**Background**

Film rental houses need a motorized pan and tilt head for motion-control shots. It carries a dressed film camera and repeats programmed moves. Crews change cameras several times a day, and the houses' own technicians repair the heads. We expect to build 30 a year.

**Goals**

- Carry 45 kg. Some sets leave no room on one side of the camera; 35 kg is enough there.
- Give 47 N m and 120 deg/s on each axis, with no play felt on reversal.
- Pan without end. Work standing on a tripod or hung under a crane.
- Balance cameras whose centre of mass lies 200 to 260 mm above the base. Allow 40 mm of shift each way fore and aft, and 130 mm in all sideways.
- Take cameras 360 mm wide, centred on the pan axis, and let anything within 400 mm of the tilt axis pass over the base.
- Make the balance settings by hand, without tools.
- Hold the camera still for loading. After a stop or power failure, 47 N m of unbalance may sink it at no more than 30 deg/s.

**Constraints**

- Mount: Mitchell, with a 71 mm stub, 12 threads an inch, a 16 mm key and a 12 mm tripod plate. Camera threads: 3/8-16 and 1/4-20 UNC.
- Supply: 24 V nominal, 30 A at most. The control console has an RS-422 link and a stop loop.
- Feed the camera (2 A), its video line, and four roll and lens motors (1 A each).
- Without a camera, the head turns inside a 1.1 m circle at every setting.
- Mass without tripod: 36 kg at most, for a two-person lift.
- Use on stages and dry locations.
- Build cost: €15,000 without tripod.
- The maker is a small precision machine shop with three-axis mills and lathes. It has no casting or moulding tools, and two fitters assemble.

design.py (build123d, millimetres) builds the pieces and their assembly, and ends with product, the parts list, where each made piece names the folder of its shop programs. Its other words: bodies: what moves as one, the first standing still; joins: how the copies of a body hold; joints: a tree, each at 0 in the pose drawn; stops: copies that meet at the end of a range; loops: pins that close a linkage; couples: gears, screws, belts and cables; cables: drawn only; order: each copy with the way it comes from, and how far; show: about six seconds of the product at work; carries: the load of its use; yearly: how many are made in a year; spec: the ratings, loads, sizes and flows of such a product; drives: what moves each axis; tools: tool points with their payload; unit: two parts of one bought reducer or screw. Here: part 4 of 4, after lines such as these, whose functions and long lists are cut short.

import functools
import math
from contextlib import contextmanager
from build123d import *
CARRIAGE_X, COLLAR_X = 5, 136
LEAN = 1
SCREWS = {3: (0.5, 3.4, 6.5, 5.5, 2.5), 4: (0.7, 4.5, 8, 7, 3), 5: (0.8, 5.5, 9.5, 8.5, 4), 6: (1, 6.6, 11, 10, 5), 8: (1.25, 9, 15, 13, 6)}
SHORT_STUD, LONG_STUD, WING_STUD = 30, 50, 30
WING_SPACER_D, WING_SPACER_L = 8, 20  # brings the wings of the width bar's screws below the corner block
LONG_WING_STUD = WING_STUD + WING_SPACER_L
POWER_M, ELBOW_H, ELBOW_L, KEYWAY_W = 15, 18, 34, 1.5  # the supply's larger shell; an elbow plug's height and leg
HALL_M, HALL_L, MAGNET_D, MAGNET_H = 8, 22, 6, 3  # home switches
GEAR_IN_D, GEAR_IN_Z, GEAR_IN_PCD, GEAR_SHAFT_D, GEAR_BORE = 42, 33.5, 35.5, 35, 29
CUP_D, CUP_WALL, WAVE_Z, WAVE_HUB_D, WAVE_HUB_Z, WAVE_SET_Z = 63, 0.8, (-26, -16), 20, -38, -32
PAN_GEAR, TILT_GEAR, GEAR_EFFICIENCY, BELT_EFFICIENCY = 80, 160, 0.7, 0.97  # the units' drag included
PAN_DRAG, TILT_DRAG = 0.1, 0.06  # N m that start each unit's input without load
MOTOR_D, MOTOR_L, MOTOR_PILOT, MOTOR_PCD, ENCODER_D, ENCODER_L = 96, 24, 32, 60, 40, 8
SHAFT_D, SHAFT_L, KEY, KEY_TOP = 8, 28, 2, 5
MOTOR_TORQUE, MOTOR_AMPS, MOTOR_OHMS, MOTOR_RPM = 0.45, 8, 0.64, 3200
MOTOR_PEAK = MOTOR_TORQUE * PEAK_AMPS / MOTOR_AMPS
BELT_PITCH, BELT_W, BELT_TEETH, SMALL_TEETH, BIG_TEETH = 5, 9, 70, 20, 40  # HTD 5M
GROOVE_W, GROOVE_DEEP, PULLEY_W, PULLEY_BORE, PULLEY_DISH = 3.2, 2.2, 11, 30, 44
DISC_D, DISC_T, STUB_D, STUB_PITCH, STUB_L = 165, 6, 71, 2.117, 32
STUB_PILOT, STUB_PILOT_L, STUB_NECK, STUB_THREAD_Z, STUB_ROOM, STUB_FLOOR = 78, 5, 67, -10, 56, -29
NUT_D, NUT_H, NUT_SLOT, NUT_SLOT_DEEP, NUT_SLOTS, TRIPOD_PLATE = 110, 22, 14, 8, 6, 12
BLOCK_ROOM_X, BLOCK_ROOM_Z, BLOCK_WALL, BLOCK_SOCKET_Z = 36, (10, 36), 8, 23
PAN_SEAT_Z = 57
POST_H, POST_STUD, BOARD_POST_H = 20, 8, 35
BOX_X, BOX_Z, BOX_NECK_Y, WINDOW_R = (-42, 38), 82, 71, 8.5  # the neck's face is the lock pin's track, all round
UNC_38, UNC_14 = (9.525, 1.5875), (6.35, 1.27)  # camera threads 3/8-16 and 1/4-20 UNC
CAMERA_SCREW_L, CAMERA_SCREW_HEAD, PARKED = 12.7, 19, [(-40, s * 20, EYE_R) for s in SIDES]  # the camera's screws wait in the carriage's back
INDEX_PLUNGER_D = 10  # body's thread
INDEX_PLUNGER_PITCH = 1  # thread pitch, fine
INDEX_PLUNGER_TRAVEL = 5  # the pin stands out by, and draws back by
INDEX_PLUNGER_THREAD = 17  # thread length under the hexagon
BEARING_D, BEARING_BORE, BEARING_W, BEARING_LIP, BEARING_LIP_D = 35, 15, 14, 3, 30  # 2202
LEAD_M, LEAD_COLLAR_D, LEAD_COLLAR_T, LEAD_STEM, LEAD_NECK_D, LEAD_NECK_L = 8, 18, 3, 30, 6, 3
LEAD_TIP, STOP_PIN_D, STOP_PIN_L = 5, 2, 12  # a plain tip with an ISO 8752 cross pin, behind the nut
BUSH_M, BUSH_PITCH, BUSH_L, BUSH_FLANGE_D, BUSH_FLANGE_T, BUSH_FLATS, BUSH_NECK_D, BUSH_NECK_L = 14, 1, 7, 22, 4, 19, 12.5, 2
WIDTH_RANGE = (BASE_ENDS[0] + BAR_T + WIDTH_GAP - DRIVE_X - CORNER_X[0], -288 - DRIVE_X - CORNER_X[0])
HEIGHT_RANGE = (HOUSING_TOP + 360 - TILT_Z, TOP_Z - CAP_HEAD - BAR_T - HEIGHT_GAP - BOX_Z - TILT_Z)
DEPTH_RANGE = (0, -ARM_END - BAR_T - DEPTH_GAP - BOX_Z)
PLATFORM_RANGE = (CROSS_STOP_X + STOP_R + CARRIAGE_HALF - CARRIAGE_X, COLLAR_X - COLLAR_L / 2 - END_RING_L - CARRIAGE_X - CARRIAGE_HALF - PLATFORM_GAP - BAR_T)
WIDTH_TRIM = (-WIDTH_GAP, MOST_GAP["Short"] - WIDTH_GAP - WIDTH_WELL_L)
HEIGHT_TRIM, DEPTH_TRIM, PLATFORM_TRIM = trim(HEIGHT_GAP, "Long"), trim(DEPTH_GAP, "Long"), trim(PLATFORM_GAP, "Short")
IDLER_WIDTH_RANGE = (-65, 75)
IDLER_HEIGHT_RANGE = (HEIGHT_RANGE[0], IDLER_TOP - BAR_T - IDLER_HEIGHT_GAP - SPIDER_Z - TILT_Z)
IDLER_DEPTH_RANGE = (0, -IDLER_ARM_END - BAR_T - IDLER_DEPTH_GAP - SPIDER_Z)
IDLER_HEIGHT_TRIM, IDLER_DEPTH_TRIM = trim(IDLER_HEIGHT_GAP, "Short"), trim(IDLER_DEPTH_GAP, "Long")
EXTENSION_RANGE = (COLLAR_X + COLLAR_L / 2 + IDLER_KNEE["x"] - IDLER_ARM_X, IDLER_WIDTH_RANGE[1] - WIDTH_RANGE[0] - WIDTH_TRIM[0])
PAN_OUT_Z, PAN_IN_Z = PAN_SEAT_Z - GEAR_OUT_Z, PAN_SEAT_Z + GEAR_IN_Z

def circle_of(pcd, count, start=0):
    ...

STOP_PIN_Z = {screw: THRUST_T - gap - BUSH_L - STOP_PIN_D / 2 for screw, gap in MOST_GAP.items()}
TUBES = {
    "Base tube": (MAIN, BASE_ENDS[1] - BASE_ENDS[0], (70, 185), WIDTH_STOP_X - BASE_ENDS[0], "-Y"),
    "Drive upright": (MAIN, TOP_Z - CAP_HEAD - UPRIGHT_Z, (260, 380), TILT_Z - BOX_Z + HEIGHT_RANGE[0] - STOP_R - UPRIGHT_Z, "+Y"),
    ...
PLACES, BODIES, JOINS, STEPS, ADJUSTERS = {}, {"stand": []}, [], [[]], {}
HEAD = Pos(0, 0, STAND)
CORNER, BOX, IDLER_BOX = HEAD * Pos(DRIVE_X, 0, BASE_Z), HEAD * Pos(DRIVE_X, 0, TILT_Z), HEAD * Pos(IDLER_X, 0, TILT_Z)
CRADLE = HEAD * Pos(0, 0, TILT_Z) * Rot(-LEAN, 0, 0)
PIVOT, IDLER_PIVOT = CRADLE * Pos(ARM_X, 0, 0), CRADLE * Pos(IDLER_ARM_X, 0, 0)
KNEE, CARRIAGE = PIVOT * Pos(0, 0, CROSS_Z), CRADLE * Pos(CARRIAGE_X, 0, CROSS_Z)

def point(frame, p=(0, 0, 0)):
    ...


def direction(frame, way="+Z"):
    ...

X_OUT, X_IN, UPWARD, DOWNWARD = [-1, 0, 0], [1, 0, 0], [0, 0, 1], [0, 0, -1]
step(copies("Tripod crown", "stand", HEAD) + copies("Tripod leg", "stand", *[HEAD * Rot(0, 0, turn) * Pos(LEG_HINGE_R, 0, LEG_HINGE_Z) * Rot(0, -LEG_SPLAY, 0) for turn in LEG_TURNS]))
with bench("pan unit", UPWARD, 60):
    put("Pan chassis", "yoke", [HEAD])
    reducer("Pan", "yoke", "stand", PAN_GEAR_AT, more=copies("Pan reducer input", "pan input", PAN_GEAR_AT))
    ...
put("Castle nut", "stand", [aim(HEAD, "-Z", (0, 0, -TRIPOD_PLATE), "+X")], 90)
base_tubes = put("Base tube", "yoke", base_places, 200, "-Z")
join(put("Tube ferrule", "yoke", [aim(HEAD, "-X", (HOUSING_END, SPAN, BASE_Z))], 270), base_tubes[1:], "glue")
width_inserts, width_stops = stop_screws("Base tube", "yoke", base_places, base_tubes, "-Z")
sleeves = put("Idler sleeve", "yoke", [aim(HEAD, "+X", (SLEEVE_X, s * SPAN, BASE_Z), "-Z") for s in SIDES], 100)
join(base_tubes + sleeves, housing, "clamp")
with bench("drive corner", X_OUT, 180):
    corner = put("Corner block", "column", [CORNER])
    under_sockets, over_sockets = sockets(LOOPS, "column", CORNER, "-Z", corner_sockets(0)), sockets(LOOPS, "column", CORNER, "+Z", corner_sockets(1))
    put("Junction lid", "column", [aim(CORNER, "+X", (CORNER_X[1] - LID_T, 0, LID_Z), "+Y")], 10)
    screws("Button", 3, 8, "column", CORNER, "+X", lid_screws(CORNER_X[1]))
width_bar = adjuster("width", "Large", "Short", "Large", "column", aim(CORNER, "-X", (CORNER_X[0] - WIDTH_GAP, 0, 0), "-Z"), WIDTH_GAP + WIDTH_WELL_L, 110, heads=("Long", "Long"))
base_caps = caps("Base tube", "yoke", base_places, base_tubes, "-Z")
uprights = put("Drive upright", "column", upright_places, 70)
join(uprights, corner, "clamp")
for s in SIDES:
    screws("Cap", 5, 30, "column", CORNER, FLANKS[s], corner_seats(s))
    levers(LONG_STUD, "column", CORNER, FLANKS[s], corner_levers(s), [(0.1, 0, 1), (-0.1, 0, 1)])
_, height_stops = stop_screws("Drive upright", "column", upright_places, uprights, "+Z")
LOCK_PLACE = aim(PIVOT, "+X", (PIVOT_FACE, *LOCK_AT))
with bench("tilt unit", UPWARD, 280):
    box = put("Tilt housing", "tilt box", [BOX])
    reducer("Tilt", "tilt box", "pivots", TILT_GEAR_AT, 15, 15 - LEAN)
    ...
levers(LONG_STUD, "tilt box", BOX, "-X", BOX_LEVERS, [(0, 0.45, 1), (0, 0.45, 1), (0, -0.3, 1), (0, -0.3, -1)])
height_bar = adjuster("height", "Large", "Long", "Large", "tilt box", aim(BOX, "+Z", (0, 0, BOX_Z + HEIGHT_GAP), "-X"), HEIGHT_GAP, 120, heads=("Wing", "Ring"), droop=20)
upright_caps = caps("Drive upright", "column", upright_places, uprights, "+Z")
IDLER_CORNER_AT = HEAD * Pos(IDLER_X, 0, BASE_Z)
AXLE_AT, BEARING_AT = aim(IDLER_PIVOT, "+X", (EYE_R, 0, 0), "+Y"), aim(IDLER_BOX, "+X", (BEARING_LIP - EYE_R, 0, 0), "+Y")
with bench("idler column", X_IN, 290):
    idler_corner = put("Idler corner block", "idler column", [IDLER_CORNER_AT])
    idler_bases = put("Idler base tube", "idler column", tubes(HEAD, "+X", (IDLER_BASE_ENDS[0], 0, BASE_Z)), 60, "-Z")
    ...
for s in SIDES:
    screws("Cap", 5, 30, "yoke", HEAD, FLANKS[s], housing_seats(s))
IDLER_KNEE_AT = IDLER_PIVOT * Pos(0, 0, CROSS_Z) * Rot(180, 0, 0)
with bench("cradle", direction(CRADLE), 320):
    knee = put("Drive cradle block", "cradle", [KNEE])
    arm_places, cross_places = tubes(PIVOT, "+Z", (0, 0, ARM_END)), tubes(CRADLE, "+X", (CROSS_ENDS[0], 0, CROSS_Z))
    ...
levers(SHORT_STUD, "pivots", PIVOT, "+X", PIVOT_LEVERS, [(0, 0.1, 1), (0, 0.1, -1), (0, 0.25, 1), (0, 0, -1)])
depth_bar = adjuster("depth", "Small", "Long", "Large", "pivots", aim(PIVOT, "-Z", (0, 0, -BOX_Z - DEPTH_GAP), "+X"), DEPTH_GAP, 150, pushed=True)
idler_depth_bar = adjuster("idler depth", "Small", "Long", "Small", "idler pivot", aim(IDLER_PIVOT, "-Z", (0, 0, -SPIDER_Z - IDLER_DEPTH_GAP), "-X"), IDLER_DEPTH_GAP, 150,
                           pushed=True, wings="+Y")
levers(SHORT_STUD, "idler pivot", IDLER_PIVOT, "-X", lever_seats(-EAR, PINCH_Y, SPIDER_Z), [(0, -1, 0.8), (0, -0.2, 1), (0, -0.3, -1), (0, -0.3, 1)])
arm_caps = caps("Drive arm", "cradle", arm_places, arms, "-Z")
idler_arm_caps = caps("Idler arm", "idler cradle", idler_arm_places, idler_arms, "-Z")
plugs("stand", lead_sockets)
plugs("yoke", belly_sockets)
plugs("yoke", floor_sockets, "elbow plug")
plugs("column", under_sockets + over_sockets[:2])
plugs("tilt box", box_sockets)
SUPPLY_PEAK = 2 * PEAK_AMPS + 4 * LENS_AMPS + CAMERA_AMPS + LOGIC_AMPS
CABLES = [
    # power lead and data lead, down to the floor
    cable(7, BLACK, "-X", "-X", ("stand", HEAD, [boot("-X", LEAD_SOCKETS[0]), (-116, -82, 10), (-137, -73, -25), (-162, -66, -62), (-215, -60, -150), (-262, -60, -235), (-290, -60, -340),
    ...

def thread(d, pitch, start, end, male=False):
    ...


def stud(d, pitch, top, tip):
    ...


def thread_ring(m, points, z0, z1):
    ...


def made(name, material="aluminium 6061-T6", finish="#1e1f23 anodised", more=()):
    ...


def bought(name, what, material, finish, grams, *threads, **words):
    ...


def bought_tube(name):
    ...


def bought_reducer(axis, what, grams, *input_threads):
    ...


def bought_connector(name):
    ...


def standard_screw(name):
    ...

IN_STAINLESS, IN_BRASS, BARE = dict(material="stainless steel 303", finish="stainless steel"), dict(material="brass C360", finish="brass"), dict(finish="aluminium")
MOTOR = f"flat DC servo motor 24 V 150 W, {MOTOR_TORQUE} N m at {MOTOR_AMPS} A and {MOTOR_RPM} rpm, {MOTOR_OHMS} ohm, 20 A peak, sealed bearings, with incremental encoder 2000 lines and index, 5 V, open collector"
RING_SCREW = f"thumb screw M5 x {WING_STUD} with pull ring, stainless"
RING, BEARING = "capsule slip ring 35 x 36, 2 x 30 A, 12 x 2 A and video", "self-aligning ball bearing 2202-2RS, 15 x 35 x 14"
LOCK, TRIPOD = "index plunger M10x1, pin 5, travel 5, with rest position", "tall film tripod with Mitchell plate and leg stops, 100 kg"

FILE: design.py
PIECES = {name: entry for piece in [
    *[made(name) for name in ("Hub", "Connector block", "Pan housing", "Pan chassis", "Idler sleeve", "Tube ferrule", "Tube cap", "Corner block", "Tilt housing", "Tilt cover",
                              "Drive pivot plate", "Drive cradle block", "Carriage", "Camera plate", "Cross collar", "Idler corner block", "Idler cradle block",
                              "Idler bearing block", "Idler pivot plate", "Bearing cap", "Large stop bar", "Small stop bar", "Platform stop bar",
                              "Large tube insert", "Small tube insert", "Small tube cap", "End ring")],
    made("Mount disc", more=[stud(STUB_D, STUB_PITCH, STUB_THREAD_Z, -STUB_L)]),
    made("Castle nut", more=[thread(STUB_D, STUB_PITCH, (0, 0, 0), (0, 0, NUT_H))]),
    made("Junction lid", "aluminium 5052-H32"), made("Liner bridge", "aluminium 5052-H32", "aluminium"),
    made("Pan pulley", **BARE), made("Motor plate", **BARE), made("Motor flange", **BARE), made("Cable liner", **BARE),
    made("Mount key", **IN_STAINLESS), made("Idler axle", **IN_STAINLESS),
    *[made(f"{size} lead screw", **IN_STAINLESS, more=[stud(LEAD_M, 1.25, -LEAD_COLLAR_T - LEAD_NECK_L, z + LEAD_TIP / 2)]) for size, z in STOP_PIN_Z.items()],
    made("Lead nut", "phosphor bronze", "phosphor bronze", [stud(BUSH_M, BUSH_PITCH, -BUSH_NECK_L, -BUSH_L)]),
    made("Large knob", **IN_BRASS), made("Small knob", **IN_BRASS), made("Control board", "FR4", "green plastic"),
    *[bought_tube(name) for name in TUBES],
    bought_reducer("Pan", f"strain wave reducer, hollow unit 25 with gap seals at its input, {PAN_GEAR} to 1, 63 N m, bore 29, starting torque {PAN_DRAG} N m", (1428, 420, 200),
                   *thread_ring(3, circle_of(GEAR_IN_PCD, 6), -GEAR_IN_Z, 5 - GEAR_IN_Z)),
    bought_reducer("Tilt", f"strain wave reducer, motor-mount unit 25 with Oldham wave generator, {TILT_GEAR} to 1, 67 N m, starting torque {TILT_DRAG} N m", (950, 520, 150),
                   thread(4, 0.7, (0, SHAFT_D / 2, WAVE_SET_Z), (0, WAVE_HUB_D / 2, WAVE_SET_Z))),
    bought("Motor case", MOTOR, "steel", "blackened steel", 788, *thread_ring(4, circle_of(MOTOR_PCD, 4, 45), 0, 8)),
    bought("Motor shaft", MOTOR, "steel", "bright steel", 22), bought("Encoder", MOTOR, "PBT", "black plastic", 20),
    bought("Motor pulley", "timing pulley HTD 5M, 20 teeth, 9 mm belt, bore 8, keyway", "aluminium 6061", "aluminium", 28, thread(4, 0.7, (0, 4, -PULLEY_W), (0, 10, -PULLEY_W))),
    bought("Belt", "timing belt round-tooth 5 mm, 9 wide, endless, 350 long, 70 teeth", "rubber", "black rubber", 11, flexible=True),
    bought("Slip ring stator", RING, "aluminium", "black plastic", 70), bought("Slip ring rotor", RING, "PBT", "black plastic", 25),
    bought("Brake resistor", "thick-film power resistor TO-247, 10 ohm, 140 W, insulated base", "ceramic", "black plastic", 6),
    bought("Bearing outer ring", BEARING, "bearing steel", "bright steel", 38), bought("Bearing inner ring", BEARING, "bearing steel", "bright steel", 22),
    bought("Hall switch", "Hall switch M8x1 x 22, 5 V, open collector, with lead", "brass", "nickel", 8, stud(HALL_M, 1, 0, -HALL_L)),
    *[bought_connector(name) for name in PLACES if name.endswith(("socket", "plug"))],
    bought("Fuse holder", f"panel fuse holder 6.3 x 32, M{POWER_M}x1, 30 A, with slow fuse 25 A", "PBT", "black plastic", 14, stud(POWER_M, 1, 0, -BLOCK_WALL)),
    *[bought(name, f"adjustable clamping lever M6 x {long}, lever 45 mm, zinc", "zinc die casting", "#26272b paint", 34 + long // 5, stud(6, 1, 0, -long))
      for name, long in (("Short lever", SHORT_STUD), ("Long lever", LONG_STUD))],
    bought("Wing screw", f"wing screw M5 x {WING_STUD}, DIN 316, stainless", "stainless steel", "stainless steel", 10, stud(5, 0.8, 0, -WING_STUD)),
    bought("Long wing screw", f"wing screw M5 x {LONG_WING_STUD}, DIN 316, stainless", "stainless steel", "stainless steel", 13, stud(5, 0.8, 0, -LONG_WING_STUD)),
    bought("Wing spacer", f"round spacer for M5, {WING_SPACER_D} x {WING_SPACER_L}, aluminium", "aluminium", "aluminium", 1.4),
    bought("Ring screw", RING_SCREW, "stainless steel", "stainless steel", 8, stud(5, 0.8, 0, -WING_STUD)), bought("Pull ring", RING_SCREW, "stainless steel", "stainless steel", 0.5),
    bought("Lock body", LOCK, "steel", "blackened steel", 10, stud(INDEX_PLUNGER_D, INDEX_PLUNGER_PITCH, -1, -INDEX_PLUNGER_THREAD)), bought("Lock pin", LOCK, "steel", "black plastic", 10),
    bought("Camera screw", f"camera screw 3/8-16 UNC x {CAMERA_SCREW_L}, hexagon socket", "stainless steel", "stainless steel", 17, stud(*UNC_38, 0, -CAMERA_SCREW_L)),
    bought("Standoff M4", f"male-female hexagon standoff M4 x {POST_H} + {POST_STUD}, 7 across flats, brass", "brass", "brass", 7.2, stud(4, 0.7, -1.05, -POST_STUD), *thread_ring(4, [(0, 0)], POST_H, POST_H - 8)),
    bought("Standoff M3", f"male-female hexagon standoff M3 x {BOARD_POST_H} + 6, 5.5 across flats, brass", "brass", "brass", 7, stud(3, 0.5, -0.75, -6), *thread_ring(3, [(0, 0)], BOARD_POST_H, BOARD_POST_H - 6)),
    bought("Thrust washer", "thrust washer 8 x 18 x 1, bronze", "bronze", "phosphor bronze", 2),
    bought("Needle bearing", "needle thrust bearing AXK 0819 with two washers AS 0819, 8 x 19 x 4", "bearing steel", "bright steel", 6),
    bought("Spring pin", "slotted spring pin ISO 8752 3 x 16, heavy duty, 6.32 kN", "spring steel", "oiled spring steel", 0.5, flexible=True),
    bought("Stop pin", "slotted spring pin ISO 8752 2 x 12, heavy duty, 2.82 kN", "spring steel", "oiled spring steel", 0.2, flexible=True),
    bought("Circlip", "shaft circlip DIN 471 15 x 1, groove 14.3 x 1.1", "spring steel", "blackened steel", 1, flexible=True),
    bought("Tripod crown", TRIPOD, "aluminium", "#26272b paint", 1900), bought("Tripod leg", TRIPOD, "aluminium", "#1c1d20 paint", 2300),
    {"Washer M4": {"bought": "ISO7089 M4"}, "Lock nut": {"bought": f"ISO4035 M{HALL_M}x1"}, "Magnet": {"bought": f"MAGNET {MAGNET_D}x{MAGNET_H}"}},
    {name: standard_screw(name) for name in PLACES if " screw M" in name},
] for name, entry in piece.items()}


def joint(name, kind, on, moves, frame, way, at=(0, 0, 0), **words):
    return {"name": name, "type": kind, "on": on, "moves": moves, "at": point(frame, at), "axis": direction(frame, way), **words}


TRIMS = {"width": WIDTH_TRIM, "height": HEIGHT_TRIM, "depth": DEPTH_TRIM, "platform": PLATFORM_TRIM, "idler height": IDLER_HEIGHT_TRIM, "idler depth": IDLER_DEPTH_TRIM}
LEAD = SCREWS[LEAD_M][0] / 360  # mm a degree


def knob_joint(name):
    """A turn in closes the gap, and so moves each trim forward but the width's."""
    sign = -1 if name == "width" else 1
    first = {"after": {"depth": 10, "height": 0, "idler height": 0}} if name == "depth" else {}  # the cradle first comes off its stop screws; both columns stay clamped
    return joint(f"{name} knob", "hinge", f"{name} bar", f"{name} knob", ADJUSTERS[name]["at"], "-Z", range=sorted(sign * end / LEAD for end in TRIMS[name]), **first)


def lead_drive(name):
    return {"follows": f"{name} trim", "drive": f"{name} knob", "ratio": -LEAD if name == "width" else LEAD, "between": [ADJUSTERS[name]["nut"], ADJUSTERS[name]["screw"]]}


def stops(name, ends, *pairs):
    return [{"joint": name, "at": end, "between": list(pair)} for end, pair in zip(ends, pairs)]


def trim_stops(name):
    """The cross pin behind the nut, and the collar before it; the width's bar meets its block before the collar does."""
    bar, screw, nut, pin, _ = ADJUSTERS[name].values()
    return stops(f"{name} trim", TRIMS[name], *([(corner[0], bar), (nut, pin)] if name == "width" else [(nut, pin), (nut, screw)]))


PAN_RATIO = PAN_GEAR * BIG_TEETH / SMALL_TEETH
product = {
    "name": "Motion-control pan and tilt camera head with second tilt support",
    "yearly": 30,
    "pieces": PIECES,
    "bodies": BODIES,
    "joins": JOINS,
    "joints": [
        joint("pan", "hinge", "stand", "yoke", HEAD, "+Z", (0, 0, PAN_OUT_Z)),  # endless
        joint("pan input", "hinge", "yoke", "pan input", HEAD, "+Z", (0, 0, PAN_SEAT_Z)),
        joint("pan rotor", "hinge", "yoke", "pan rotor", PAN_MOTOR_AT, "+Z"),
        # Each setting is made in two stages: block and stop bar slide together, then the bar is clamped and its knob moves the block.
        # The drive column's width is set with the cross collars open: the idler column stays, and the extensions slide.
        joint("width", "slide", "yoke", "width bar", CORNER, "+X", range=WIDTH_RANGE, holds_by=[width_bar, base_tubes[0]]),
        joint("width trim", "slide", "width bar", "column", CORNER, "+X", range=WIDTH_TRIM, holds_by=[corner[0], base_tubes[0]]),
        joint("height", "slide", "column", "height bar", BOX, "+Z", range=HEIGHT_RANGE, holds_by=[height_bar, uprights[0]]),
        joint("height trim", "slide", "height bar", "tilt box", BOX, "+Z", range=HEIGHT_TRIM, holds_by=[box[0], uprights[0]]),
        joint("tilt", "hinge", "tilt box", "pivots", BOX, "+X", (BOX_X[1], 0, 0)),  # endless, as far as the camera's leads allow
        joint("tilt input", "hinge", "tilt box", "tilt input", BOX, "+X"),
        joint("lock", "slide", "pivots", "lock pin", LOCK_PLACE, "-Z", range=[0, INDEX_PLUNGER_TRAVEL], after={"tilt": LEAN - 180}),  # with the cradle level
        # The carriage's levers swing clear of the pan housing while the depth is 100 or more under the height, or 80 with their arms turned inward.
        joint("depth trim", "slide", "pivots", "depth bar", PIVOT, "+Z", range=DEPTH_TRIM, holds_by=[pivot[0], arms[0]]),
        joint("depth", "slide", "depth bar", "cradle", PIVOT, "+Z", range=DEPTH_RANGE, holds_by=[depth_bar, arms[0]]),
        joint("platform", "slide", "cradle", "platform bar", CARRIAGE, "+X", range=PLATFORM_RANGE, holds_by=[platform_bar, crosses[0]]),
        joint("platform trim", "slide", "platform bar", "platform", CARRIAGE, "+X", range=PLATFORM_TRIM, holds_by=[carriage[0], crosses[0]]),
        # The idler side has its own settings, made to the same marks as the drive side's, with both knobs turned in step as far as the shorter screw goes.
        # It pulls out of sleeves and cross tubes to leave the head in its L form.
        joint("idler width", "slide", "yoke", "idler column", IDLER_CORNER_AT, "+X", range=IDLER_WIDTH_RANGE, comes_out=True, holds_by=[sleeves[0], idler_bases[0]]),
        joint("idler height", "slide", "idler column", "idler height bar", IDLER_BOX, "+Z", range=IDLER_HEIGHT_RANGE, holds_by=[idler_height_bar, idler_uprights[0]]),
        joint("idler height trim", "slide", "idler height bar", "idler box", IDLER_BOX, "+Z", range=IDLER_HEIGHT_TRIM, holds_by=[idler_box[0], idler_uprights[0]]),
        joint("extension", "slide", "cradle", "idler cradle", IDLER_KNEE_AT, "+X", range=EXTENSION_RANGE, comes_out=True, holds_by=[collars[0], extensions[0]]),
        joint("idler depth", "slide", "idler cradle", "idler depth bar", IDLER_PIVOT, "-Z", range=IDLER_DEPTH_RANGE, holds_by=[idler_depth_bar, idler_arms[0]]),
        joint("idler depth trim", "slide", "idler depth bar", "idler pivot", IDLER_PIVOT, "-Z", range=IDLER_DEPTH_TRIM, holds_by=[idler_pivot[0], idler_arms[0]]),
        *[knob_joint(name) for name in TRIMS],
    ],
    # the idler's bearing closes the frame
    "loops": [{"between": ["idler box", "idler pivot"], "at": point(BEARING_AT, (0, 0, BEARING_W / 2)), "axis": X_IN}],
    "stops": [
        *stops("width", WIDTH_RANGE, (width_bar, base_caps[0]), (corner[0], width_stops[0])),
        *stops("height", HEIGHT_RANGE, (box[0], height_stops[0]), (height_bar, upright_caps[0])),
        *stops("depth", DEPTH_RANGE, (pivot[0], depth_stops[0]), (depth_bar, arm_caps[0])),
        *stops("platform", PLATFORM_RANGE, (carriage[0], platform_stops[0]), (platform_bar, end_rings[0])),
        *stops("idler width", IDLER_WIDTH_RANGE, (idler_bases[0], width_inserts[0])),
        *stops("idler height", IDLER_HEIGHT_RANGE, (idler_box[0], idler_height_stops[0]), (idler_height_bar, idler_upright_caps[0])),
        *stops("extension", EXTENSION_RANGE, (idler_knee[0], collars[0])),
        *stops("idler depth", IDLER_DEPTH_RANGE, (idler_pivot[0], idler_depth_stops[0]), (idler_depth_bar, idler_arm_caps[0])),
        *[stop for name in TRIMS for stop in trim_stops(name)],
    ],
    "couples": [
        {"follows": "pan input", "drive": "pan", "ratio": PAN_GEAR, "between": ["Pan reducer input-1", "Pan reducer output-1"], "unit": True},
        {"follows": "pan rotor", "drive": "pan input", "between": ["Motor pulley-1", "Pan pulley-1"], "belt": "Belt-1"},
        {"follows": "tilt input", "drive": "tilt", "ratio": -TILT_GEAR, "between": ["Tilt reducer input-1", "Tilt reducer output-1"], "unit": True},
        *[lead_drive(name) for name in TRIMS],
    ],
    "drives": [
        {"joint": name, "by": [f"Motor case-{k}", f"Motor shaft-{k}"], "rated": 47, "peak": round(MOTOR_PEAK * ratio * efficiency), "speed": MOTOR_RPM * 6 / ratio, "brake": False}
        for k, name, ratio, efficiency in ((1, "pan", PAN_RATIO, GEAR_EFFICIENCY * BELT_EFFICIENCY), (2, "tilt", TILT_GEAR, GEAR_EFFICIENCY))
    ],
    # the camera's centre of mass is balanced near the tilt axis
    "tools": [{"on": "Camera plate-1", "at": point(CRADLE, (CARRIAGE_X, 0, -20)), "payload_kg": 45}],
    "carries": [{"on": ["Camera plate-1"], "newtons": 450}],
    "cables": CABLES,
    "order": STEPS[0],
    "show": [
        {"move": {"tilt": -179}, "seconds": 1.8},
        {"move": {"pan": 100, "tilt": -150}, "seconds": 1.3},
        {"move": {"pan": -90, "tilt": -205}, "seconds": 2},
        {"move": {"pan": 0, "tilt": -179}, "seconds": 1.2},
    ],
    "spec": {"grams": 41100, "volts": 24, "watts": 24 * SUPPLY_PEAK, "mates": [["Camera plate-1", "3/8-16"], ["Camera plate-1", "1/4-20"]],
             "loads": [{"joint": "pan", "newton_metres": 47}, {"joint": "tilt", "newton_metres": 47}]},
}
